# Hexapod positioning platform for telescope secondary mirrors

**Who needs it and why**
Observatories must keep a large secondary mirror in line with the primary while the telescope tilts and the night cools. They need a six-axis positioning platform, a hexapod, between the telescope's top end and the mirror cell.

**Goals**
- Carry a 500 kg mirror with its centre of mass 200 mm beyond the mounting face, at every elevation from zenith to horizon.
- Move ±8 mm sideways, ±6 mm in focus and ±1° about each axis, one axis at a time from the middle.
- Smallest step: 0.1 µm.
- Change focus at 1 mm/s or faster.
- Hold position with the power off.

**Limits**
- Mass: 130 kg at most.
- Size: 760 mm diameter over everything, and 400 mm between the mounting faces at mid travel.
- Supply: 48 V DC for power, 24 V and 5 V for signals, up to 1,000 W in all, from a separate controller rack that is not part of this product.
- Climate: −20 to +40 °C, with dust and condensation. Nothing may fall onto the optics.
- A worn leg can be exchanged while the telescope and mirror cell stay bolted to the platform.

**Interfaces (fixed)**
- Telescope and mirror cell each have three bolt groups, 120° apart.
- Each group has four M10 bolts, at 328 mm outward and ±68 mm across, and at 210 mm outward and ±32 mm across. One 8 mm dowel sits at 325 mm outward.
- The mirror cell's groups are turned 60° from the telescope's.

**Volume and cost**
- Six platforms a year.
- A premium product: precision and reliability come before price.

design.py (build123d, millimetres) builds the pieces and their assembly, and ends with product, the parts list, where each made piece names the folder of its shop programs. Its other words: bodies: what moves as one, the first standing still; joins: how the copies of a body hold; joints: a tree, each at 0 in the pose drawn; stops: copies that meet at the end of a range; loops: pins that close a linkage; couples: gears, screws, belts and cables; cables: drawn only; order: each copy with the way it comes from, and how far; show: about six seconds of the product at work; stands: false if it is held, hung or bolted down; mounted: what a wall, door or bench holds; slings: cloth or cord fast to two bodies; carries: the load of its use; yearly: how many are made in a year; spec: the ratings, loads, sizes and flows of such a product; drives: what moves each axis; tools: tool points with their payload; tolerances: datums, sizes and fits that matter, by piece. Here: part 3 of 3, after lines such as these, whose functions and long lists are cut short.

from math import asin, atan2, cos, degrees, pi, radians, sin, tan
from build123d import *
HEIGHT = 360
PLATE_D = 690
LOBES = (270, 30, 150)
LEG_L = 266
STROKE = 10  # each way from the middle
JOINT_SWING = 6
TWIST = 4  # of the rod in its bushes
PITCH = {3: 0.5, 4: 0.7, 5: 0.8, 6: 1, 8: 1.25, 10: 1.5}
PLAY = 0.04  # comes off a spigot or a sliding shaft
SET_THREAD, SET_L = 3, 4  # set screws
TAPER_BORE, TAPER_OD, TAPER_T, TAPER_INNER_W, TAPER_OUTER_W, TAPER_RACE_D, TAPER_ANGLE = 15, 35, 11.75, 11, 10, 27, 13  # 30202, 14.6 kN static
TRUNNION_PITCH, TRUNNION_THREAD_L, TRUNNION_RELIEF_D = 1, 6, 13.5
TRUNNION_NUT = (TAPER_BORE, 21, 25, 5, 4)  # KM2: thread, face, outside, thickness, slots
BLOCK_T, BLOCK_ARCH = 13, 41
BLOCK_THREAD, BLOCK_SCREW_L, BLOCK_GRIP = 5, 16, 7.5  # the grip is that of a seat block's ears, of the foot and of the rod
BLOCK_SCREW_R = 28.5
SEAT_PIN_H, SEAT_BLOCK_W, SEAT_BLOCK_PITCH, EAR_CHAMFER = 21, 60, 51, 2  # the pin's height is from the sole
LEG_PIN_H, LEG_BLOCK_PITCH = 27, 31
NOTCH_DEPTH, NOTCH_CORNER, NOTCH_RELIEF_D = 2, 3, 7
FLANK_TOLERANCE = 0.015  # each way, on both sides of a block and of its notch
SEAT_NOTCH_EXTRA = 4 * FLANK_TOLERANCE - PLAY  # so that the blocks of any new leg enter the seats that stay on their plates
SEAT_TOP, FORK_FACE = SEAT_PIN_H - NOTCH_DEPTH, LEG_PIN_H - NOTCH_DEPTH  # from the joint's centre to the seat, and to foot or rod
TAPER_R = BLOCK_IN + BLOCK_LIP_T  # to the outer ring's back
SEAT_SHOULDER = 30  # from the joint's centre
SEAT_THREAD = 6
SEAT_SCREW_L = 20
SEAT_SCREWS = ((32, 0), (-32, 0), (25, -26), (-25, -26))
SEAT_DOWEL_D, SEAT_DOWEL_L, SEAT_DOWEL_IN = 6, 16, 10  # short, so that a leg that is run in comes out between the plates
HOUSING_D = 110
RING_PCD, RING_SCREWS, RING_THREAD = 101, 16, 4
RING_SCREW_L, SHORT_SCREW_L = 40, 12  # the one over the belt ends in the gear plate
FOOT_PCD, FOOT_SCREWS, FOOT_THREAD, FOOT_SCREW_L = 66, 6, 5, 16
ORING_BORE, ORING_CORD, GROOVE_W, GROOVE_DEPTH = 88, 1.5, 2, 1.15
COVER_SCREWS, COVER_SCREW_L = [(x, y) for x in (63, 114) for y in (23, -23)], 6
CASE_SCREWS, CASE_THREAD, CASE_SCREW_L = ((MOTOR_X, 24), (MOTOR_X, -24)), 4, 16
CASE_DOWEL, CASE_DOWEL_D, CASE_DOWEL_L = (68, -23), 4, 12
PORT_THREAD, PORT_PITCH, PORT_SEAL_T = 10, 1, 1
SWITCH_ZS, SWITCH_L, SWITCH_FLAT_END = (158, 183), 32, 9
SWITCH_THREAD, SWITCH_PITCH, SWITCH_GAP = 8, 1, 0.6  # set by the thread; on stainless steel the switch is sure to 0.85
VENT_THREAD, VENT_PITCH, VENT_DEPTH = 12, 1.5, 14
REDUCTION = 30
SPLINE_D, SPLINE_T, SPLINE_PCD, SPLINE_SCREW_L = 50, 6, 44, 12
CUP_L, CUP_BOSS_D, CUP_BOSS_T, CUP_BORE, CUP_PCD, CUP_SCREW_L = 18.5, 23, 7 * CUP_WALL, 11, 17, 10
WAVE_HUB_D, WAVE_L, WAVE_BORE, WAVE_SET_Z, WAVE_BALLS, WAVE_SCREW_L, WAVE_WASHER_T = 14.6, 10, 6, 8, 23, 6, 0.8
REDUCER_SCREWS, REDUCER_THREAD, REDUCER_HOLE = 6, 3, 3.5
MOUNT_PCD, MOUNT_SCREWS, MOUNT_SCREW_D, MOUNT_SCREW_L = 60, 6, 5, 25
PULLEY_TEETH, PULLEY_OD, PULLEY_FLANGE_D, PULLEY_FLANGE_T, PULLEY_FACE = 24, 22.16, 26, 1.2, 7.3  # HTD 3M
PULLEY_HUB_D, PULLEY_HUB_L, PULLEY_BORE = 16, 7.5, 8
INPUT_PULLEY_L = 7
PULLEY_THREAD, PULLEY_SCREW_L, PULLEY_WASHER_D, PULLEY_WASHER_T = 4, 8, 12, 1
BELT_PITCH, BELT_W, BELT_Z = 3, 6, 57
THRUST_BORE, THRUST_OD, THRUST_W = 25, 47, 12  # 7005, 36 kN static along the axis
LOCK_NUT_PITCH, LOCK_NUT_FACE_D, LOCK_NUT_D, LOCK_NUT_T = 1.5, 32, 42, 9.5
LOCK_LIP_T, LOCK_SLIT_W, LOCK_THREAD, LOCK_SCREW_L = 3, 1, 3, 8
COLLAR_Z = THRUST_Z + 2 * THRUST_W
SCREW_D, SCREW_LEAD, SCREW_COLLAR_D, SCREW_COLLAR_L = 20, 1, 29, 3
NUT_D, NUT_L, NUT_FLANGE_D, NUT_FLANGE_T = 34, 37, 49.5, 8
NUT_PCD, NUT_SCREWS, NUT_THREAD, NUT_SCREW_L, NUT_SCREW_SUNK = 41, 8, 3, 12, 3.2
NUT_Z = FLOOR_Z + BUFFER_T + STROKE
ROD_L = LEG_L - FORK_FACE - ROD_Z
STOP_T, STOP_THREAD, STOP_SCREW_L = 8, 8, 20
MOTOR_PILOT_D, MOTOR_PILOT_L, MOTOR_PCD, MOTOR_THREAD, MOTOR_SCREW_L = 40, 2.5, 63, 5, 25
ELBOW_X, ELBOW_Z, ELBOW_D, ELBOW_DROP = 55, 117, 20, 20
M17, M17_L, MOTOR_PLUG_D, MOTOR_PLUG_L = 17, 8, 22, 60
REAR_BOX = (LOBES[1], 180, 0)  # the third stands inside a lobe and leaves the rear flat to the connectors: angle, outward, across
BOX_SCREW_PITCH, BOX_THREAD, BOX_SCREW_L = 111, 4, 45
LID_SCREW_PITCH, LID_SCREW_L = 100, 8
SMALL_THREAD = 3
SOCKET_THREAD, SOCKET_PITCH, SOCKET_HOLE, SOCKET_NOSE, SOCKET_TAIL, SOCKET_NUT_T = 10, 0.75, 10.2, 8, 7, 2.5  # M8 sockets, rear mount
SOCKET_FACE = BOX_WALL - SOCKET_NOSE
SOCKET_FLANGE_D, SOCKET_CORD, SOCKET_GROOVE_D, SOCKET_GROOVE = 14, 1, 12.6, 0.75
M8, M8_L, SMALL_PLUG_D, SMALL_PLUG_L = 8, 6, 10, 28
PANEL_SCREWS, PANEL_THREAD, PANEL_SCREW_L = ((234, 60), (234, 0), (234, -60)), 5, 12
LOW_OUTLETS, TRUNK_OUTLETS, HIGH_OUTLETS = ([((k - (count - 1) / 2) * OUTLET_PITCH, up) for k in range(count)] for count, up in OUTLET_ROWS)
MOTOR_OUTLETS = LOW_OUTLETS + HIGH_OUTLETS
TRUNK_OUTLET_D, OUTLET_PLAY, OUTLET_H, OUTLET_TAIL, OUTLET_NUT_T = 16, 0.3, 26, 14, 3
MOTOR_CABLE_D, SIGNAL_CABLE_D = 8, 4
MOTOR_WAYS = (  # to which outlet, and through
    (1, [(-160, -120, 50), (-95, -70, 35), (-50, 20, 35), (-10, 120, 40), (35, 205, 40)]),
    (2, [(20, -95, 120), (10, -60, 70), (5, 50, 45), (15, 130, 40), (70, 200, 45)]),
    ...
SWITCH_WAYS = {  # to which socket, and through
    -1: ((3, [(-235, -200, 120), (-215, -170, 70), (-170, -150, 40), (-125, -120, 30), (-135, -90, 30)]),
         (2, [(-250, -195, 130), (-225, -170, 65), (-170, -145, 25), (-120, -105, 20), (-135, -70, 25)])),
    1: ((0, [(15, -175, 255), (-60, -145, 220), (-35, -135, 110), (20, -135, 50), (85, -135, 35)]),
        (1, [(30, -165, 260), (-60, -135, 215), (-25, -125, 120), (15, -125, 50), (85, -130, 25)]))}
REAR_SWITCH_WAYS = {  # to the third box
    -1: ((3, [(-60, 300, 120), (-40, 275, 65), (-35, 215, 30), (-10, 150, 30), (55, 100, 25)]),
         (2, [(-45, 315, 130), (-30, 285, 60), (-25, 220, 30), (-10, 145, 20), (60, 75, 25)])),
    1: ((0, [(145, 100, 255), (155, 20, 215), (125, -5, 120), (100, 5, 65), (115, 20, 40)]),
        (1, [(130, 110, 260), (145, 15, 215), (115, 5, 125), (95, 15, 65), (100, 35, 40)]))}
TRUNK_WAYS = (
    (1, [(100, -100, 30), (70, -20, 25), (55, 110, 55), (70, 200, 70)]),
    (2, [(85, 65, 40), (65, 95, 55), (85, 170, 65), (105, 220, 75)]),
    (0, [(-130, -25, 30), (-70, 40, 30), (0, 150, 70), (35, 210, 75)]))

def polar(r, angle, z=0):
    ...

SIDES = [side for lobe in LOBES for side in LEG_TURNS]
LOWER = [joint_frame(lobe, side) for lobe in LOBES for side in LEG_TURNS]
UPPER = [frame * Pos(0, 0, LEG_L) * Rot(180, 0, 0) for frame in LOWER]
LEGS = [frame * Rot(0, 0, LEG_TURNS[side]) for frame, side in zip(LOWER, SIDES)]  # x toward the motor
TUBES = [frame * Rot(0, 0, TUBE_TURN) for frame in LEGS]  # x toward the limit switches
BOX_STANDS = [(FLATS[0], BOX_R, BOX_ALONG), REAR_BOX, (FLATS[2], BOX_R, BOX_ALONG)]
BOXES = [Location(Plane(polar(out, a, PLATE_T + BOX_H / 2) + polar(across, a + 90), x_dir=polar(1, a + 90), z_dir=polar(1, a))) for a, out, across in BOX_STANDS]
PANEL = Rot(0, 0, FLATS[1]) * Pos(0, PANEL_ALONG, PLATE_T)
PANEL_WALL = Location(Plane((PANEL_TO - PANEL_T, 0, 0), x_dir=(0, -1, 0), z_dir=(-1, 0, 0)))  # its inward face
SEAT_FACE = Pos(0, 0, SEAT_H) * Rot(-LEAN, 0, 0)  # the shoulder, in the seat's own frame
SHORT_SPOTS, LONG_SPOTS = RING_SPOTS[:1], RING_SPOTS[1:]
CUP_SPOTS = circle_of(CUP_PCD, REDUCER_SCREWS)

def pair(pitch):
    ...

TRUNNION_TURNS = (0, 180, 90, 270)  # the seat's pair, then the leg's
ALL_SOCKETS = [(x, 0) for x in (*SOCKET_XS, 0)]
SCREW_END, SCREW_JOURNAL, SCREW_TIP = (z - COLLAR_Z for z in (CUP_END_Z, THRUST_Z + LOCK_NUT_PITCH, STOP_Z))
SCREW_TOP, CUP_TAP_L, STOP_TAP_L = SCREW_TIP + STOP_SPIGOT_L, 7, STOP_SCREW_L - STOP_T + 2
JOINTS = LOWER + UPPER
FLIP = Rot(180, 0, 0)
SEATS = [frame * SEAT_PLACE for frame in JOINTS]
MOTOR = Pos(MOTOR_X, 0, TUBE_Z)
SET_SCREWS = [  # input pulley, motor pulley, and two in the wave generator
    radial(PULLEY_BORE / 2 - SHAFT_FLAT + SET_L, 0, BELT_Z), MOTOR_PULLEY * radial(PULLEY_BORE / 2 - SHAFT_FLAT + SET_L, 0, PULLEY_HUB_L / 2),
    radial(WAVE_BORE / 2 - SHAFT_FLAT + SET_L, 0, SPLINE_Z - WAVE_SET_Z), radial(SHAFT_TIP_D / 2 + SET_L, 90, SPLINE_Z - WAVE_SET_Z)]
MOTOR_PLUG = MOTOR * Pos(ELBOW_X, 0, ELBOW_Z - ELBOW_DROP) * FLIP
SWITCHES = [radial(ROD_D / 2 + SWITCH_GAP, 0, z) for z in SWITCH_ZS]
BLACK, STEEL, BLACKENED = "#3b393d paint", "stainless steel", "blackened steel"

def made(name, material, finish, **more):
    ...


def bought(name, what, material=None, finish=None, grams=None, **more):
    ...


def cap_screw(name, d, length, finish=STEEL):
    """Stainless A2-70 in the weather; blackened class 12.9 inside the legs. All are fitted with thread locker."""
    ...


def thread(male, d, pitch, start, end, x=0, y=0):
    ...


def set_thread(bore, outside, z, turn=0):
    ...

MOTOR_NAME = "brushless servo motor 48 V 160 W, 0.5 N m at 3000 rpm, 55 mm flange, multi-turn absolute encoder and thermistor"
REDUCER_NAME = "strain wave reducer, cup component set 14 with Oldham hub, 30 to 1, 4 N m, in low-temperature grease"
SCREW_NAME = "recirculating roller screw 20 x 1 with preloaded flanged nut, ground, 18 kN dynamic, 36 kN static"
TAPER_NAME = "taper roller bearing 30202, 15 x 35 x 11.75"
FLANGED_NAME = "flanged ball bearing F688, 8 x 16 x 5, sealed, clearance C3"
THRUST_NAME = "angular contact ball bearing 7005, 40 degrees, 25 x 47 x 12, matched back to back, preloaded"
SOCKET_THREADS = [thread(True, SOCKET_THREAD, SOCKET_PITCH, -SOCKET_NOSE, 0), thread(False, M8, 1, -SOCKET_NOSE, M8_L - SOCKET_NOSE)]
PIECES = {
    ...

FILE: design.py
    **made("Spindle nut", "alloy steel 42CrMo4", BLACKENED, threads=[thread(False, THRUST_BORE, LOCK_NUT_PITCH, 0, LOCK_NUT_T)]),
    **made("Stop washer", "alloy steel 42CrMo4", BLACKENED),
    **made("Lower boot", "silicone", "#948d88 rubber"),
    **made("Upper boot", "silicone", "#948d88 rubber"),
    **made("Junction box", "aluminium 6061-T6", "#c4bdac paint"),
    **made("Box lid", "aluminium 5052-H32", "#7d776c paint"),
    **made("Lid gasket", "foam", "black rubber"),
    **made("Switch board", "FR4", "green"),
    **made("Connector bracket", "aluminium 5052-H32", BLACK),
    **made("Belt cover", "aluminium 5052-H32", BLACK),
    **made("Cover gasket", "foam", "black rubber"),
    **made("Floor buffer", "rubber NBR", "black rubber"),
    **made("Tip buffer", "rubber NBR", "black rubber"),
    **made("Trunnion spacer", "alloy steel 42CrMo4", BLACKENED),
    **bought("Motor", MOTOR_NAME, "aluminium", "#c2c0c2 paint", 1040, threads=[thread(True, M17, 1, ELBOW_Z - ELBOW_DROP - M17_L, ELBOW_Z - ELBOW_DROP, ELBOW_X)]),
    **bought("Motor shaft", MOTOR_NAME, "steel", "bright steel", 280),
    **bought("Motor encoder", MOTOR_NAME, "aluminium", "black plastic", 60),
    **bought("Motor plug", "keyed hybrid cable plug M17, 9 A", "brass", "nickel", 60, threads=[thread(False, M17, 1, 0, M17_L)]),
    **bought("Motor pulley", "timing pulley HTD 3M, 24 teeth, 6 mm belt, bore 8", "aluminium 6061", "aluminium", 12, threads=[set_thread(PULLEY_BORE, PULLEY_HUB_D, PULLEY_HUB_L / 2)]),
    **bought("Input pulley", "timing pulley HTD 3M, 24 teeth, 7 wide, no hub or flanges, bore 8", "aluminium 6061", "aluminium", 5.5, threads=[set_thread(PULLEY_BORE, PULLEY_OD - 3, INPUT_PULLEY_L / 2)]),
    **bought("Belt", "timing belt round-tooth 3 mm, 6 wide, endless, 282 long, 94 teeth", "rubber", "black rubber", 3.7, flexible=True),
    **bought("Circular spline", REDUCER_NAME, "cast iron", "grey steel", 45),
    **bought("Flexspline", REDUCER_NAME, "alloy steel", "bright steel", 18),
    **bought("Wave generator", REDUCER_NAME, "bearing steel", "bright steel", 27),
    **bought("Oldham ring", REDUCER_NAME, "steel", "grey steel", 3),
    **bought("Wave generator hub", REDUCER_NAME, "steel", "bright steel", 6.5, threads=[set_thread(WAVE_BORE, WAVE_HUB_D, WAVE_SET_Z, turn) for turn in (0, -90)]),
    **bought("Roller screw", SCREW_NAME, "bearing steel", "bright steel", 290, threads=[
        thread(True, SCREW_D, SCREW_LEAD, SCREW_COLLAR_L, SCREW_TIP), thread(True, THRUST_BORE, LOCK_NUT_PITCH, SCREW_END, SCREW_JOURNAL),
        thread(False, STOP_THREAD, PITCH[STOP_THREAD], SCREW_TOP - STOP_TAP_L, SCREW_TOP),
        *[thread(False, REDUCER_THREAD, PITCH[REDUCER_THREAD], SCREW_END, SCREW_END + CUP_TAP_L, *spot) for spot in CUP_SPOTS]]),
    **bought("Roller nut", SCREW_NAME, "bearing steel", "grey steel", 220, threads=[thread(False, SCREW_D, SCREW_LEAD, 0, NUT_L)]),
    **bought("Thrust bearing outer", THRUST_NAME, "bearing steel 100Cr6", "ground steel", 50),
    **bought("Thrust bearing inner", THRUST_NAME, "bearing steel 100Cr6", "ground steel", 26),
    **bought("Thrust shim", "bearing shim for an outer ring, 43 x 47 x 0.5", "steel", "bright steel", 1.1),
    **bought("Stop bearing", "needle thrust bearing AXK1528 between two washers AS1528, 15 x 28 x 4, 36 kN static", "bearing steel 100Cr6", "bright steel", 11),
    **bought("Input bearing outer", FLANGED_NAME, "bearing steel 100Cr6", "ground steel", 3),
    **bought("Input bearing inner", FLANGED_NAME, "bearing steel 100Cr6", "ground steel", 1.4),
    **bought("Shaft shim", "bearing shim for an inner ring, 8 x 10 x 0.5", "steel", "bright steel", 0.1),  # the one between the rings is picked for a light preload, which leaves the shaft no play
    **bought("Joint bearing outer", TAPER_NAME, "bearing steel 100Cr6", "ground steel", 16),
    **bought("Joint bearing inner", TAPER_NAME, "bearing steel 100Cr6", "ground steel", 34),  # packed with a grease against fretting; the boot seals it
    **bought("Trunnion nut", "bearing lock nut KM2, DIN 981, M15x1, 25 x 5", "steel", "bright steel", 10, threads=[thread(False, TAPER_BORE, TRUNNION_PITCH, 0, TRUNNION_NUT[3])]),
    **bought("Guide bush", "wrapped composite bush 50 x 55 x 15", "mild steel strip with sintered bronze and PTFE lining", "tin-plated steel", 46),
    **bought("O-ring", f"ORING {ORING_BORE}x{ORING_CORD}", "rubber NBR"),  # the arm's joint takes flange sealant, the motor's sliding face a compound that never sets, threads through a wall thread sealant
    **bought("Wide clip", "worm-drive hose clip 90-110, 9 wide", "stainless steel 304", STEEL, 32, flexible=True),
    **bought("Narrow clip", "worm-drive hose clip 70-90, 9 wide", "stainless steel 304", STEEL, 28, flexible=True),
    **bought("Wide cuff seal", "silicone sealing band 94 x 98, 4 wide", "silicone", "#b3261e rubber", 2.8),
    **bought("Narrow cuff seal", "silicone sealing band 77 x 81, 4 wide", "silicone", "#b3261e rubber", 2.3),
    **bought("Limit switch", "inductive proximity sensor M8 x 1, 24 V 10 mA, PNP, range 1.5 mm, with cable", "stainless steel 303", STEEL, 12, threads=[thread(True, SWITCH_THREAD, SWITCH_PITCH, 0, SWITCH_L - 6)]),
    **bought("Switch nut", "ISO4035 M8x1", finish=STEEL),
    **bought("Vent", "screw-in membrane vent M12 x 1.5 with its O-ring, IP68", "stainless steel 316", STEEL, 14, threads=[thread(True, VENT_THREAD, VENT_PITCH, -8, 0)]),
    **bought("Port plug", "screw plug DIN908 M10x1, steel, hexagon socket 5", "mild steel S235", "zinc steel", 7.3, threads=[thread(True, PORT_THREAD, PORT_PITCH, -8, -1.5)]),
    **bought("Port seal", "flat sealing ring DIN 7603 10 x 14 x 1, copper, for M10", "copper, annealed", "copper", 0.64),
    **bought("Switch socket", "circular connector M8 A, 3 pins, rear mount, for a board, 60 V, 3 A", "brass", "nickel", 5.6, threads=SOCKET_THREADS),
    **bought("Trunk socket", "circular connector M8 A, 6 pins, rear mount, for a board, 30 V, 1.5 A", "brass", "nickel", 5.6, threads=SOCKET_THREADS),
    **bought("Socket seal", f"ORING {SOCKET_THREAD}x{SOCKET_CORD}", "rubber NBR"),
    **bought("Socket nut", "hex lock nut M10x0.75, 12 across flats, 2.5 high", "brass", "nickel", 1, threads=[thread(False, SOCKET_THREAD, SOCKET_PITCH, 0, SOCKET_NUT_T)]),
    **bought("Switch plug", "moulded cable plug M8 A, keyed, 3 pins, 60 V, 3 A", "pa66", "#dcdcdc plastic", 6, threads=[thread(True, M8, 1, -M8_L, 0)]),
    **bought("Trunk plug", "moulded cable plug M8 A, keyed, 6 pins, 30 V, 1.5 A", "pa66", "#dcdcdc plastic", 6, threads=[thread(True, M8, 1, -M8_L, 0)]),
    **bought("Motor outlet", "keyed hybrid panel connector M17 with cable gland, 48 V, 9 A", "brass", "nickel", 45, threads=[thread(True, M17, 1, -OUTLET_TAIL, 0)]),
    **bought("Motor outlet nut", "hex lock nut M17x1, 20 across flats, 3 high", "brass", "nickel", 3, threads=[thread(False, M17, 1, 0, OUTLET_NUT_T)]),
    **bought("Trunk outlet", "circular panel connector M12 A with cable gland, 8 pins, 30 V, 2 A", "brass", "nickel", 35, threads=[thread(True, TRUNK_OUTLET_D, 1.5, -OUTLET_TAIL, 0)]),
    **bought("Trunk outlet nut", "hex lock nut M16x1.5, 19 across flats, 3 high", "brass", "nickel", 3, threads=[thread(False, TRUNK_OUTLET_D, 1.5, 0, OUTLET_NUT_T)]),
    **cap_screw("Seat screw", SEAT_THREAD, SEAT_SCREW_L),
    **cap_screw("Block screw", BLOCK_THREAD, BLOCK_SCREW_L, BLACKENED),
    **cap_screw("Foot screw", FOOT_THREAD, FOOT_SCREW_L, BLACKENED),
    **cap_screw("Flange screw", RING_THREAD, RING_SCREW_L),
    **cap_screw("Short flange screw", RING_THREAD, SHORT_SCREW_L),
    **cap_screw("Case screw", CASE_THREAD, CASE_SCREW_L),
    **cap_screw("Motor screw", MOTOR_THREAD, MOTOR_SCREW_L),
    **cap_screw("Shaft screw", SMALL_THREAD, WAVE_SCREW_L, BLACKENED),
    **cap_screw("Spline screw", REDUCER_THREAD, SPLINE_SCREW_L, BLACKENED),
    **cap_screw("Cup screw", REDUCER_THREAD, CUP_SCREW_L, BLACKENED),
    **cap_screw("Mount screw", MOUNT_SCREW_D, MOUNT_SCREW_L, BLACKENED),
    **cap_screw("Nut screw", NUT_THREAD, NUT_SCREW_L, BLACKENED),
    **cap_screw("Stop screw", STOP_THREAD, STOP_SCREW_L, BLACKENED),
    **cap_screw("Box screw", BOX_THREAD, BOX_SCREW_L),
    **cap_screw("Panel screw", PANEL_THREAD, PANEL_SCREW_L),
    **bought("Cover screw", f"ISO7380 M{SMALL_THREAD}x{COVER_SCREW_L}", finish=STEEL),
    **bought("Lid screw", f"ISO7380 M{SMALL_THREAD}x{LID_SCREW_L}", finish=STEEL),

    **bought("Pulley screw", f"ISO7380 M{PULLEY_THREAD}x{PULLEY_SCREW_L}", finish=BLACKENED),
    **bought("Motor nut", f"ISO4032 M{MOTOR_THREAD}", finish=STEEL),
    **bought("Set screw", f"ISO4026 M{SET_THREAD}x{SET_L}"),
    **bought("Spindle lock screw", f"ISO10642 M{LOCK_THREAD}x{LOCK_SCREW_L}", finish=BLACKENED),  # 1.3 N m, with thread locker
    **bought("Shaft washer", "large or penny washer ISO7093 M3, 9 x 0.8, zinc steel", "steel", "zinc steel", 0.35),
    **bought("Pulley washer", "large or penny washer ISO7093 M4, 12 x 1, zinc steel", "steel", "zinc steel", 0.77),
    **bought("Seat dowel", f"ISO2338 {SEAT_DOWEL_D}x{SEAT_DOWEL_L}"),
    **bought("Case dowel", f"ISO2338 {CASE_DOWEL_D}x{CASE_DOWEL_L}"),
}

# Copies of a piece in each joint, leg or box, where there is more than one.
EACH = {
    "Seat screw": len(SEAT_SCREWS), "Seat dowel": 2, "Seat block": 2, "Leg block": 2, "Joint bearing outer": 4, "Joint bearing inner": 4, "Trunnion nut": 4, "Block screw": 8,
    "Trunnion spacer": 4, "Nut screw": NUT_SCREWS, "Foot screw": FOOT_SCREWS, "Flange screw": len(LONG_SPOTS), "O-ring": 3, "Case screw": 2,
    "Cover screw": len(COVER_SCREWS), "Motor screw": 4, "Motor nut": 4, "Set screw": len(SET_SCREWS), "Input bearing outer": 2, "Input bearing inner": 2, "Shaft shim": 3,
    "Spline screw": REDUCER_SCREWS, "Cup screw": REDUCER_SCREWS, "Mount screw": MOUNT_SCREWS, "Thrust bearing outer": 2, "Thrust bearing inner": 2,
    "Guide bush": 2, "Limit switch": 2, "Switch nut": 2, "Wide clip": 3, "Wide cuff seal": 3,
    "Box screw": 2, "Switch socket": 4, "Socket seal": len(ALL_SOCKETS), "Socket nut": len(ALL_SOCKETS), "Switch plug": 4, "Lid screw": 2,
}


def copies(unit, *names):
    """The copies in one joint, leg or box; (name, k, ...) picks some of them."""
    found = []
    for name, *picks in [(name,) if isinstance(name, str) else name for name in names]:
        count = EACH.get(name, 1)
        found += [f"{name}-{unit * count + k + 1}" for k in picks or range(count)]
    return found


def numbered(name, count):
    return [f"{name}-{k + 1}" for k in range(count)]


def spot(frame, x=0, y=0, z=0):
    return list((frame * Pos(x, y, z)).position)


def way(frame, x=0, y=0, z=0):
    return list((frame * Pos(x, y, z)).position - frame.position)


def put(unit, frame, direction, travel, *names):
    return {"put": copies(unit, *names), "from": way(frame, *direction), "travel": travel}


def put_group(name, frame, direction, travel):
    return {"put": ["@" + name], "from": way(frame, *direction), "travel": travel}


ABOVE, BELOW, OUT = (0, 0, 1), (0, 0, -1), (1, 0, 0)
SEAT_SIDE = ("Joint seat", "Seat screw", "Seat dowel", "Seat block", ("Joint bearing outer", 0, 1), ("Block screw", 0, 1, 2, 3))
RING_HALVES = (range(len(LONG_SPOTS) // 2), range(len(LONG_SPOTS) // 2, len(LONG_SPOTS)))
LEG_SIDE = ("Leg block", ("Joint bearing outer", 2, 3), ("Block screw", 4, 5, 6, 7))
CROSS_SIDE = ("Cross", "Trunnion spacer", "Joint bearing inner", "Trunnion nut")
WAVE_PARTS = ("Wave generator", "Oldham ring", "Wave generator hub")


def joint_steps(j):
    """Bearings into the blocks, spacers and blocks onto the cross, and two of them into the seat's notches."""
    frame, steps, onto = JOINTS[j], [], []
    for k, (block, turn) in enumerate(zip([("Seat block", 0), ("Seat block", 1), ("Leg block", 0), ("Leg block", 1)], TRUNNION_TURNS)):
        name = f"block {j + 1}.{k + 1}"
        steps.append({"group": name, "steps": [{"put": copies(j, block)}, put(j, frame, polar(1, turn), 15, ("Joint bearing outer", k), ("Joint bearing inner", k))]})
        onto += [put(j, frame, polar(1, turn), 25, ("Trunnion spacer", k)), put_group(name, frame, polar(1, turn), 25)]
    return [
        *steps,
        {"group": f"cross {j + 1}", "steps": [{"put": copies(j, "Cross")}, *onto]},
        {"group": f"joint {j + 1}", "steps": [
            {"put": copies(j, "Joint seat")},
            *([put(j, SEATS[j], BELOW, 15, "Seat dowel")] if j < len(LEGS) else []),
            put_group(f"cross {j + 1}", frame, ABOVE, 20),
            put(j, frame, ABOVE, 40, ("Block screw", 0, 1, 2, 3))]}]


def preload_steps(j):
    """Once all four blocks are screwed down, and while the joint is still open; two opposite nuts are tightened against each other."""
    return [put(j, JOINTS[j], polar(1, turn), 10, ("Trunnion nut", k)) for k, turn in enumerate(TRUNNION_TURNS)]


def leg_steps(i):
    leg, tube, top, n = LEGS[i], TUBES[i], i + len(LEGS), i + 1

    def above(travel, *names):
        return put(i, leg, ABOVE, travel, *names)

    def below(travel, *names):
        return put(i, leg, BELOW, travel, *names)

    def clip(*name):
        return {"put": copies(i, name), "in_place": "opened"}

    return [
        *joint_steps(i), *joint_steps(top),
        {"group": f"spindle {n}", "steps": [
            {"put": copies(i, "Roller screw", "Roller nut")}, above(10, "Stop bearing"), above(10, "Tip buffer"), above(10, "Stop washer"), above(20, "Stop screw")]},
        {"group": f"rod {n}", "steps": [
            {"put": copies(i, "Rod")}, put_group(f"spindle {n}", leg, BELOW, 80), below(70, "Nut screw"),
            put_group(f"joint {top + 1}", leg, ABOVE, 20), put(top, leg, BELOW, 25, ("Block screw", 4, 5, 6, 7)), *preload_steps(top), below(205, ("Wide cuff seal", 2))]},
        {"group": f"tube {n}", "steps": [
            {"put": copies(i, "Tube")}, above(75, "Floor buffer"), above(50, ("Guide bush", 0)), above(20, ("Guide bush", 1)), above(15, "Narrow cuff seal"), above(15, "Upper boot"),
            put_group(f"rod {n}", leg, ABOVE, 200), clip("Narrow clip"), clip("Wide clip", 2),
            below(65, ("Thrust bearing outer", 1), ("Thrust bearing inner", 1)), below(55, ("Thrust bearing outer", 0), ("Thrust bearing inner", 0)),
            below(40, "Spindle nut"), below(40, "Spindle lock screw"), below(40, "Thrust shim"), below(40, "Reducer mount"), below(45, "Mount screw"),
            below(40, "Flexspline"), below(35, "Cup washer"), below(45, "Cup screw"), below(20, "Circular spline"), below(25, "Spline screw")]},
        {"group": f"motor {n}", "steps": [
            {"put": copies(i, "Motor", "Motor shaft", "Motor encoder")}, below(22, "Motor pulley"), put(i, leg, OUT, 10, ("Set screw", 1))]},
        {"group": f"input {n}", "steps": [
            {"put": copies(i, "Input shaft")}, above(15, *WAVE_PARTS), above(8, "Shaft washer"), above(12, "Shaft screw"),
            put(i, leg, OUT, 18, ("Set screw", 2)), put(i, leg, (0, 1, 0), 18, ("Set screw", 3)), below(20, ("Shaft shim", 1))]},
        {"group": f"gearing {n}", "steps": [
            {"put": copies(i, "Gear plate")}, below(10, ("Input bearing outer", 0), ("Input bearing inner", 0)), above(12, ("Shaft shim", 0)),
            above(12, ("Input bearing outer", 1), ("Input bearing inner", 1)), put_group(f"input {n}", leg, ABOVE, 25),
            below(10, ("Shaft shim", 2)), below(12, "Input pulley"), below(5, "Pulley washer"), below(12, "Pulley screw"), put(i, leg, OUT, 10, ("Set screw", 0)),
            put_group(f"motor {n}", leg, ABOVE, 30), {"put": copies(i, "Belt"), "in_place": "threaded"},  # slipped over both pulleys with the motor slid in
            above(30, "Motor screw"), below(12, "Motor nut"), below(15, "Case dowel"), below(35, "Belt case"), below(30, "Case screw"),
            below(8, "Cover gasket"), below(8, "Belt cover"), below(10, "Cover screw"),
            put(i, leg, (0, 1, 0), 5, "Port seal"), put(i, leg, (0, 1, 0), 12, "Port plug"), above(15, ("O-ring", 1))]},
        {"group": f"flange {n}", "steps": [{"put": copies(i, "Foot flange")}, below(5, ("O-ring", 2)), above(5, ("O-ring", 0))]},
        {"group": f"leg {n}", "steps": [
            {"put": [f"@joint {n}"]}, above(15, "Foot"), above(30, ("Block screw", 4, 5, 6, 7)), *preload_steps(i),
            above(75, ("Wide cuff seal", 0)), above(75, "Lower boot"), above(10, ("Wide cuff seal", 1)), put_group(f"flange {n}", leg, ABOVE, 10), above(25, "Foot screw"),
            clip("Wide clip", 0), clip("Wide clip", 1), put_group(f"gearing {n}", leg, ABOVE, 20), put_group(f"tube {n}", leg, ABOVE, 25),
            above(15, "Short flange screw"),
            *[{"put": copies(i, ("Flange screw", *half)), "path": [way(leg, z=45), way(leg, y=aside)]} for half, aside in zip(RING_HALVES, (HOUSING_D, -HOUSING_D))],
            put(i, tube, OUT, 20, "Limit switch"), put(i, tube, OUT, 25, "Switch nut"), put(i, tube, (0, 1, 0), 12, "Vent"), below(12, "Motor plug")]}]


def box_steps(b):
    box = BOXES[b]
    return [
        {"group": f"board {b + 1}", "steps": [{"put": copies(b, "Switch board")}, put(b, box, BELOW, 8, "Switch socket", "Trunk socket"), put(b, box, BELOW, 12, "Socket seal")]},
        {"group": f"box {b + 1}", "steps": [
            {"put": copies(b, "Junction box")}, put_group(f"board {b + 1}", box, ABOVE, 25), put(b, box, BELOW, 8, "Socket nut"),
            put(b, box, ABOVE, 8, "Lid gasket"), put(b, box, ABOVE, 8, "Box lid"), put(b, box, ABOVE, 12, "Lid screw")]}]


WORLD = Pos()
ORDER = [
    *[step for i in range(len(LEGS)) for step in leg_steps(i)],
    *[step for b in range(len(BOXES)) for step in box_steps(b)],
    {"group": "panel", "steps": [
        {"put": ["Connector bracket-1"]},
        {"put": numbered("Motor outlet", 6) + numbered("Trunk outlet", 3), "from": way(PANEL * PANEL_WALL, z=1), "travel": 20},
        {"put": numbered("Motor outlet nut", 6) + numbered("Trunk outlet nut", 3), "from": way(PANEL * PANEL_WALL, z=-1), "travel": 15}]},
    {"put": ["Base plate-1"]},
    put_group("panel", WORLD, ABOVE, 30),
    {"put": numbered("Panel screw", len(PANEL_SCREWS)), "from": ABOVE, "travel": 20},
    *[step for b, box in enumerate(BOXES) for step in (put_group(f"box {b + 1}", WORLD, ABOVE, 20), put(b, WORLD, ABOVE, 50, "Box screw"), put(b, box, BELOW, 12, "Switch plug", "Trunk plug"))],
    # Each leg lies in a cradle of the assembly jig, which holds its upper seat level, until the moving plate is screwed to it.
    *[step for i in (0, 2, 4, 1, 3, 5) for step in (put_group(f"leg {i + 1}", WORLD, ABOVE, 15), put(i, WORLD, BELOW, 30, "Seat screw"))],
    # The plate is lowered by its lifting eyes onto six plain faces. Seat by seat, the screws are started, the dowels driven from above, and the screws tightened.
    {"put": ["Moving plate-1"], "from": ABOVE, "travel": 30},
    *[put(j, WORLD, ABOVE, 30, name) for j in range(len(LEGS), len(JOINTS)) for name in ("Seat screw", "Seat dowel")],
]

BODIES = {"base": ["Base plate-1"], "platform": ["Moving plate-1"]}
JOINS, AXES, LOOPS, COUPLES, STOPS, DRIVES, SLINGS = [], [], [], [], [], [], []

# Dowels (m6) and wrapped bushes bring their own oversize to their reamed or bored holes; they are drawn at nominal size
for j in range(len(JOINTS)):
    JOINS += [[block, bearing, "press"] for block, bearing in zip(copies(j, "Seat block", "Leg block"), copies(j, "Joint bearing outer"))]
    JOINS += [[dowel, *copies(j, "Joint seat"), "press"] for dowel in copies(j, "Seat dowel")]

for b in range(len(BOXES)):
    BODIES["base"] += copies(b, "Socket seal")
    JOINS += [[socket, *copies(b, "Switch board"), "solder"] for socket in copies(b, "Switch socket", "Trunk socket")]

for i, (low, high, leg) in enumerate(zip(LOWER, UPPER, LEGS)):
    n, top = i + 1, i + len(LEGS)
    housing, rod, screw, shaft, rotor, lower_cross, upper_cross = (f"{body} {n}" for body in ("housing", "rod", "screw", "input", "rotor", "lower cross", "upper cross"))
    BODIES["base"] += copies(i, *SEAT_SIDE, "Lower boot", ("Wide clip", 0), ("Wide cuff seal", 0))
    BODIES["platform"] += copies(top, *SEAT_SIDE) + copies(i, ("Wide clip", 2), ("Wide cuff seal", 2))
    BODIES[lower_cross], BODIES[upper_cross] = copies(i, *CROSS_SIDE), copies(top, *CROSS_SIDE)
    BODIES[housing] = copies(
        i, *LEG_SIDE, "Foot", "Foot flange", "Foot screw", "Motor nut", "Floor buffer",
        "Belt case", "Gear plate", "Tube", "Flange screw", "Short flange screw", "O-ring", "Case screw", "Case dowel", "Cover gasket", "Belt cover", "Cover screw",
        "Port seal", "Port plug", "Motor", "Motor encoder", "Motor screw", "Motor plug", "Belt", "Input bearing outer", "Circular spline", "Spline screw", "Reducer mount", "Mount screw",
        "Thrust shim", "Thrust bearing outer", "Guide bush", "Limit switch", "Switch nut", "Vent", "Upper boot", ("Wide clip", 1), "Narrow clip", ("Wide cuff seal", 1), "Narrow cuff seal")
    BODIES[rod] = copies(i, "Rod", "Roller nut", "Nut screw") + copies(top, *LEG_SIDE)
    BODIES[screw] = copies(
        i, "Roller screw", "Stop bearing", "Tip buffer", "Stop washer", "Stop screw", "Thrust bearing inner", "Spindle nut", "Spindle lock screw", "Flexspline", "Cup washer", "Cup screw")
    BODIES[shaft] = copies(i, "Input shaft", "Input pulley", "Pulley washer", "Pulley screw", ("Set screw", 0, 2, 3), "Input bearing inner", "Shaft shim", *WAVE_PARTS, "Shaft washer", "Shaft screw")
    BODIES[rotor] = copies(i, "Motor shaft", "Motor pulley", ("Set screw", 1))

    for kind, first, others in (
            ("press", "Tube", ["Guide bush"]), ("press", "Gear plate", ["Case dowel", "Input bearing outer"]), ("glue", "Tube", ["Floor buffer"]),
            ("clamp", "Lower boot", [("Wide clip", 0, 1)]), ("clamp", "Upper boot", ["Narrow clip", ("Wide clip", 2)])):
        JOINS += [[*copies(i, first), other, kind] for other in copies(i, *others)]
    cuffs = copies(i, "Joint seat", "Foot") + copies(top, "Joint seat") + copies(i, "Tube")
    for cuff, seal, clip in zip(cuffs, copies(i, "Wide cuff seal", "Narrow cuff seal"), copies(i, "Wide clip", "Narrow clip")):
        JOINS += [[cuff, seal, "press"], [seal, clip, "clamp"]]  # the band is stretched over its cuff
    # A boot is clipped to two bodies, and folds and stretches between them
    SLINGS += [[*copies(i, "Lower boot"), "base", housing], [*copies(i, "Upper boot"), housing, "platform"]]

    def hinge(name, on, moves, frame, axis, **more):
        return {"name": f"{name} {n}", "type": "hinge", "on": on, "moves": moves, "at": spot(frame), "axis": way(frame, *axis), **more}

    swing = [-JOINT_SWING, JOINT_SWING]
    AXES += [
        hinge("lower pitch", "base", lower_cross, low, (1, 0, 0), range=swing),
        hinge("lower roll", lower_cross, housing, low, (0, 1, 0), range=swing),
        {"name": f"leg {n}", "type": "turn-slide", "on": housing, "moves": rod, "at": spot(leg, z=NUT_Z), "axis": way(leg, z=1), "range": {"slide": [-STROKE, STROKE], "turn": [-TWIST, TWIST]}},
        hinge("upper roll", rod, upper_cross, high, (0, 1, 0), range=swing),
        hinge("screw", housing, screw, leg * Pos(0, 0, COLLAR_Z), ABOVE),
        hinge("input", housing, shaft, leg * Pos(0, 0, BELT_Z), ABOVE),
        hinge("motor", housing, rotor, leg * MOTOR, ABOVE)]
    if i == 0:
        AXES.append(hinge("upper pitch", upper_cross, "platform", high, (1, 0, 0), range=swing))
    else:  # the two bearings on the platform's side close this leg's loop
        LOOPS += [{"between": [upper_cross, "platform"], "at": spot(high, x=x), "axis": way(high, x=1)} for x, _ in pair(2 * TAPER_R + TAPER_OUTER_W)]
    COUPLES += [
        {"follows": f"screw {n}", "drive": f"leg {n}.slide", "ratio": -360 / SCREW_LEAD, "between": copies(i, "Roller screw", "Roller nut"), "unit": True},
        {"follows": f"input {n}", "drive": f"screw {n}", "ratio": -REDUCTION, "between": copies(i, "Wave generator", "Flexspline"), "unit": True},
        {"follows": f"motor {n}", "drive": f"input {n}", "between": copies(i, "Motor pulley", "Input pulley"), "belt": copies(i, "Belt")[0]}]
    STOPS += [
        {"joint": f"leg {n}.slide", "at": -STROKE, "between": copies(i, "Roller nut", "Floor buffer")},
        {"joint": f"leg {n}.slide", "at": STROKE, "between": copies(i, "Roller nut", "Stop bearing")}]
    # 1800 rpm / 30 x 1 mm = 1 mm/s. The payload asks 1.1 kN of a leg upright, and 4.5 kN either way with the telescope level and the mirror 200 out.
    # The screw is 62 % efficient and its preloads drag 0.4 N m, so 8 kN takes 2.45 N m of the reducer and, with its mesh at 90 %, 0.091 N m of the motor.
    # Reducer, belt, bearings and motor drag 0.065 N m more at 20 C, and 0.18 N m at -20 C. At 0.111 N m/A that is 1.4 A warm and 2.45 A cold:
    # the driver's limit follows the thermistor from 1.4 A to 2.5 A, and the driver can give no more.
    # In a stall the drag falls to 0.028 N m: 1.4 A makes 12 kN, and 2.5 A at worst 25 kN and 6.8 N m. The joints bear 29 kN, the reducer 9 N m,
    # and screw, thrust bearings and stop bearing 36 kN. If a switch is missed at full speed, the rotor's 0.43 J adds 9 kN on a buffer's steel land, inside the leg alone.
    # Without power 5 kN turns the screw back with 0.3 N m, less than its preloads drag, and the reducer needs over 1 N m more to be driven backward: there is no brake.
    DRIVES.append({"joint": f"leg {n}.slide", "by": copies(i, "Motor", "Motor shaft"), "rated": 5000, "peak": 8000, "speed": 1, "brake": False})


def pose(seconds, shift=(0, 0, 0), turn=(0, 0, 0)):
    """The strokes that move the platform about the middle of its face."""
    move = Pos(*shift) * Pos(0, 0, HEIGHT) * Rot(*turn) * Pos(0, 0, -HEIGHT)
    return {"move": {f"leg {i + 1}.slide": round(((move * high).position - low.position).length - LEG_L, 2) for i, (low, high) in enumerate(zip(LOWER, UPPER))}, "seconds": seconds}


def cable(d, finish, body, start, points, end):
    """From a plug on the body to one on the base; the z of each plug's frame points into the cable."""
    line = [start.position, *map(Vector, points), end.position]
    runs = [(b - a).normalized() for a, b in zip(line, line[1:])]
    between = [["base", list(point), list((a + b).normalized())] for point, a, b in zip(line[1:], runs, runs[1:])]
    return {"d": d, "finish": finish, "through": [[body, spot(start), way(start, z=1)], *between, ["base", spot(end), way(end, z=-1)]]}


def box_plug(b, socket):
    return BOXES[b] * Pos(*ALL_SOCKETS[socket], SOCKET_FACE - SMALL_PLUG_L) * FLIP


def outlet(place):
    return PANEL * PANEL_WALL * Pos(*place, OUTLET_H)


GREEN, PALE = "#35b44a rubber", "#e2ded6 rubber"
CABLES = [cable(SIGNAL_CABLE_D, PALE, "base", box_plug(b, -1), points, outlet(TRUNK_OUTLETS[k])) for b, (k, points) in enumerate(TRUNK_WAYS)]
for i, (side, (k, points)) in enumerate(zip(SIDES, MOTOR_WAYS)):
    body, b = f"housing {i + 1}", (i - 1) // 2  # each box serves two legs that meet at the top
    ways, turn = (REAR_SWITCH_WAYS, 0) if BOX_STANDS[b] == REAR_BOX else (SWITCH_WAYS, LOBES[i // 2] - LOBES[0])
    CABLES.append(cable(MOTOR_CABLE_D, GREEN, body, LEGS[i] * MOTOR_PLUG * Pos(0, 0, MOTOR_PLUG_L), points, outlet(MOTOR_OUTLETS[k])))
    for switch, (socket, points) in zip(SWITCHES, ways[side]):
        points = [Vector(point).rotate(Axis.Z, turn) for point in points]
        CABLES.append(cable(SIGNAL_CABLE_D, PALE, body, TUBES[i] * switch * Pos(0, 0, SWITCH_L), points, box_plug(b, socket)))


def flanks(width, ends, z, frame=WORLD):
    """Both sides of a block, or of its notch."""
    return [{"at": spot(frame, x, y, z), "place": FLANK_TOLERANCE} for x, _ in pair(width) for y in ends]


NOTCH_MIDDLES = (BLOCK_SCREW_R, -BLOCK_SCREW_R)
TOLERANCES = {name: {"features": features} for name, features in {
    "Joint seat": flanks(SEAT_BLOCK_W + SEAT_NOTCH_EXTRA + PLAY, NOTCH_MIDDLES, SEAT_SHOULDER - SEAT_TOP - NOTCH_DEPTH / 2, SEAT_FACE * Rot(0, 0, 90)),
    "Seat block": flanks(SEAT_BLOCK_W, [NOTCH_DEPTH / 2 - SEAT_PIN_H], BLOCK_T / 2),
    "Leg block": flanks(BLOCK_ARCH, [NOTCH_DEPTH / 2 - LEG_PIN_H], BLOCK_T / 2),
    "Foot": flanks(BLOCK_ARCH + PLAY, NOTCH_MIDDLES, NOTCH_DEPTH / 2),
    "Rod": flanks(BLOCK_ARCH + PLAY, NOTCH_MIDDLES, ROD_L - NOTCH_DEPTH / 2)}.items()}

PAYLOAD_KG, OVERHANG = 500, 200
PAYLOAD_N = round(9.81 * PAYLOAD_KG)

product = {
    "name": "Six-axis hexapod for telescope mirrors",
    "yearly": 6,
    "pieces": PIECES,
    "bodies": BODIES,
    "joins": JOINS,
    "joints": AXES,
    "loops": LOOPS,
    "couples": COUPLES,
    "stops": STOPS,
    "slings": SLINGS,
    "drives": DRIVES,
    "tools": [{"on": "Moving plate-1", "at": [0, 0, HEIGHT], "payload_kg": PAYLOAD_KG}],
    "carries": [{"on": ["Moving plate-1"], "newtons": PAYLOAD_N}],
    "stands": False,  # bolted to the telescope, which tilts it as far as the horizon
    "mounted": ["Base plate-1"],
    # The controller, with its supplies, six servo drivers and stop button, stands in a rack of its own; the cables end at the connector bracket.
    # 48 V, 15 A at most, fused in the rack: driver n, built for 2.5 A peak, feeds motor n (4.5 A rated) through a motor outlet and green hybrid cable n, cores 1 mm2.
    # 5 V, 0.15 A, from each driver: the motor's absolute encoder; its data pair and the thermistor run in the same cable, screened, with the earth core.
    # 24 V, 0.1 A a box, from the rack: trunk outlet, trunk cable, the board's fuse and diode, and a pale cable to each of four limit switches;
    #   their outputs return through the trunk to the limit inputs of the two drivers. They are closed within the stroke, so a broken wire stops the leg.
    # The stop button opens the safe-torque-off inputs of all six drivers and the 48 V contactor. There are no brakes or fans.
    "cables": CABLES,
    "order": ORDER,
    "tolerances": TOLERANCES,
    "show": [
        pose(0.7, shift=(0, 0, 6)), pose(1, shift=(0, 0, -6)), pose(0.7, shift=(8, 0, -3)), pose(0.7, shift=(0, 8, 3)),
        pose(0.7, shift=(0, 0, 4), turn=(1, 0, 0)), pose(0.9, shift=(0, 0, -4), turn=(0, 1, 0)), pose(0.7, turn=(0, 0, 1)), pose(0.6)],
    "spec": {
        "grams": 117000, "size": [None, PLATE_D, HEIGHT], "volts": 48, "watts": 1000,
        "loads": [{"on": "Moving plate-1", "newtons": PAYLOAD_N, "way": [1, 0, 0], "at": [0, 0, HEIGHT + OVERHANG]}]},
}
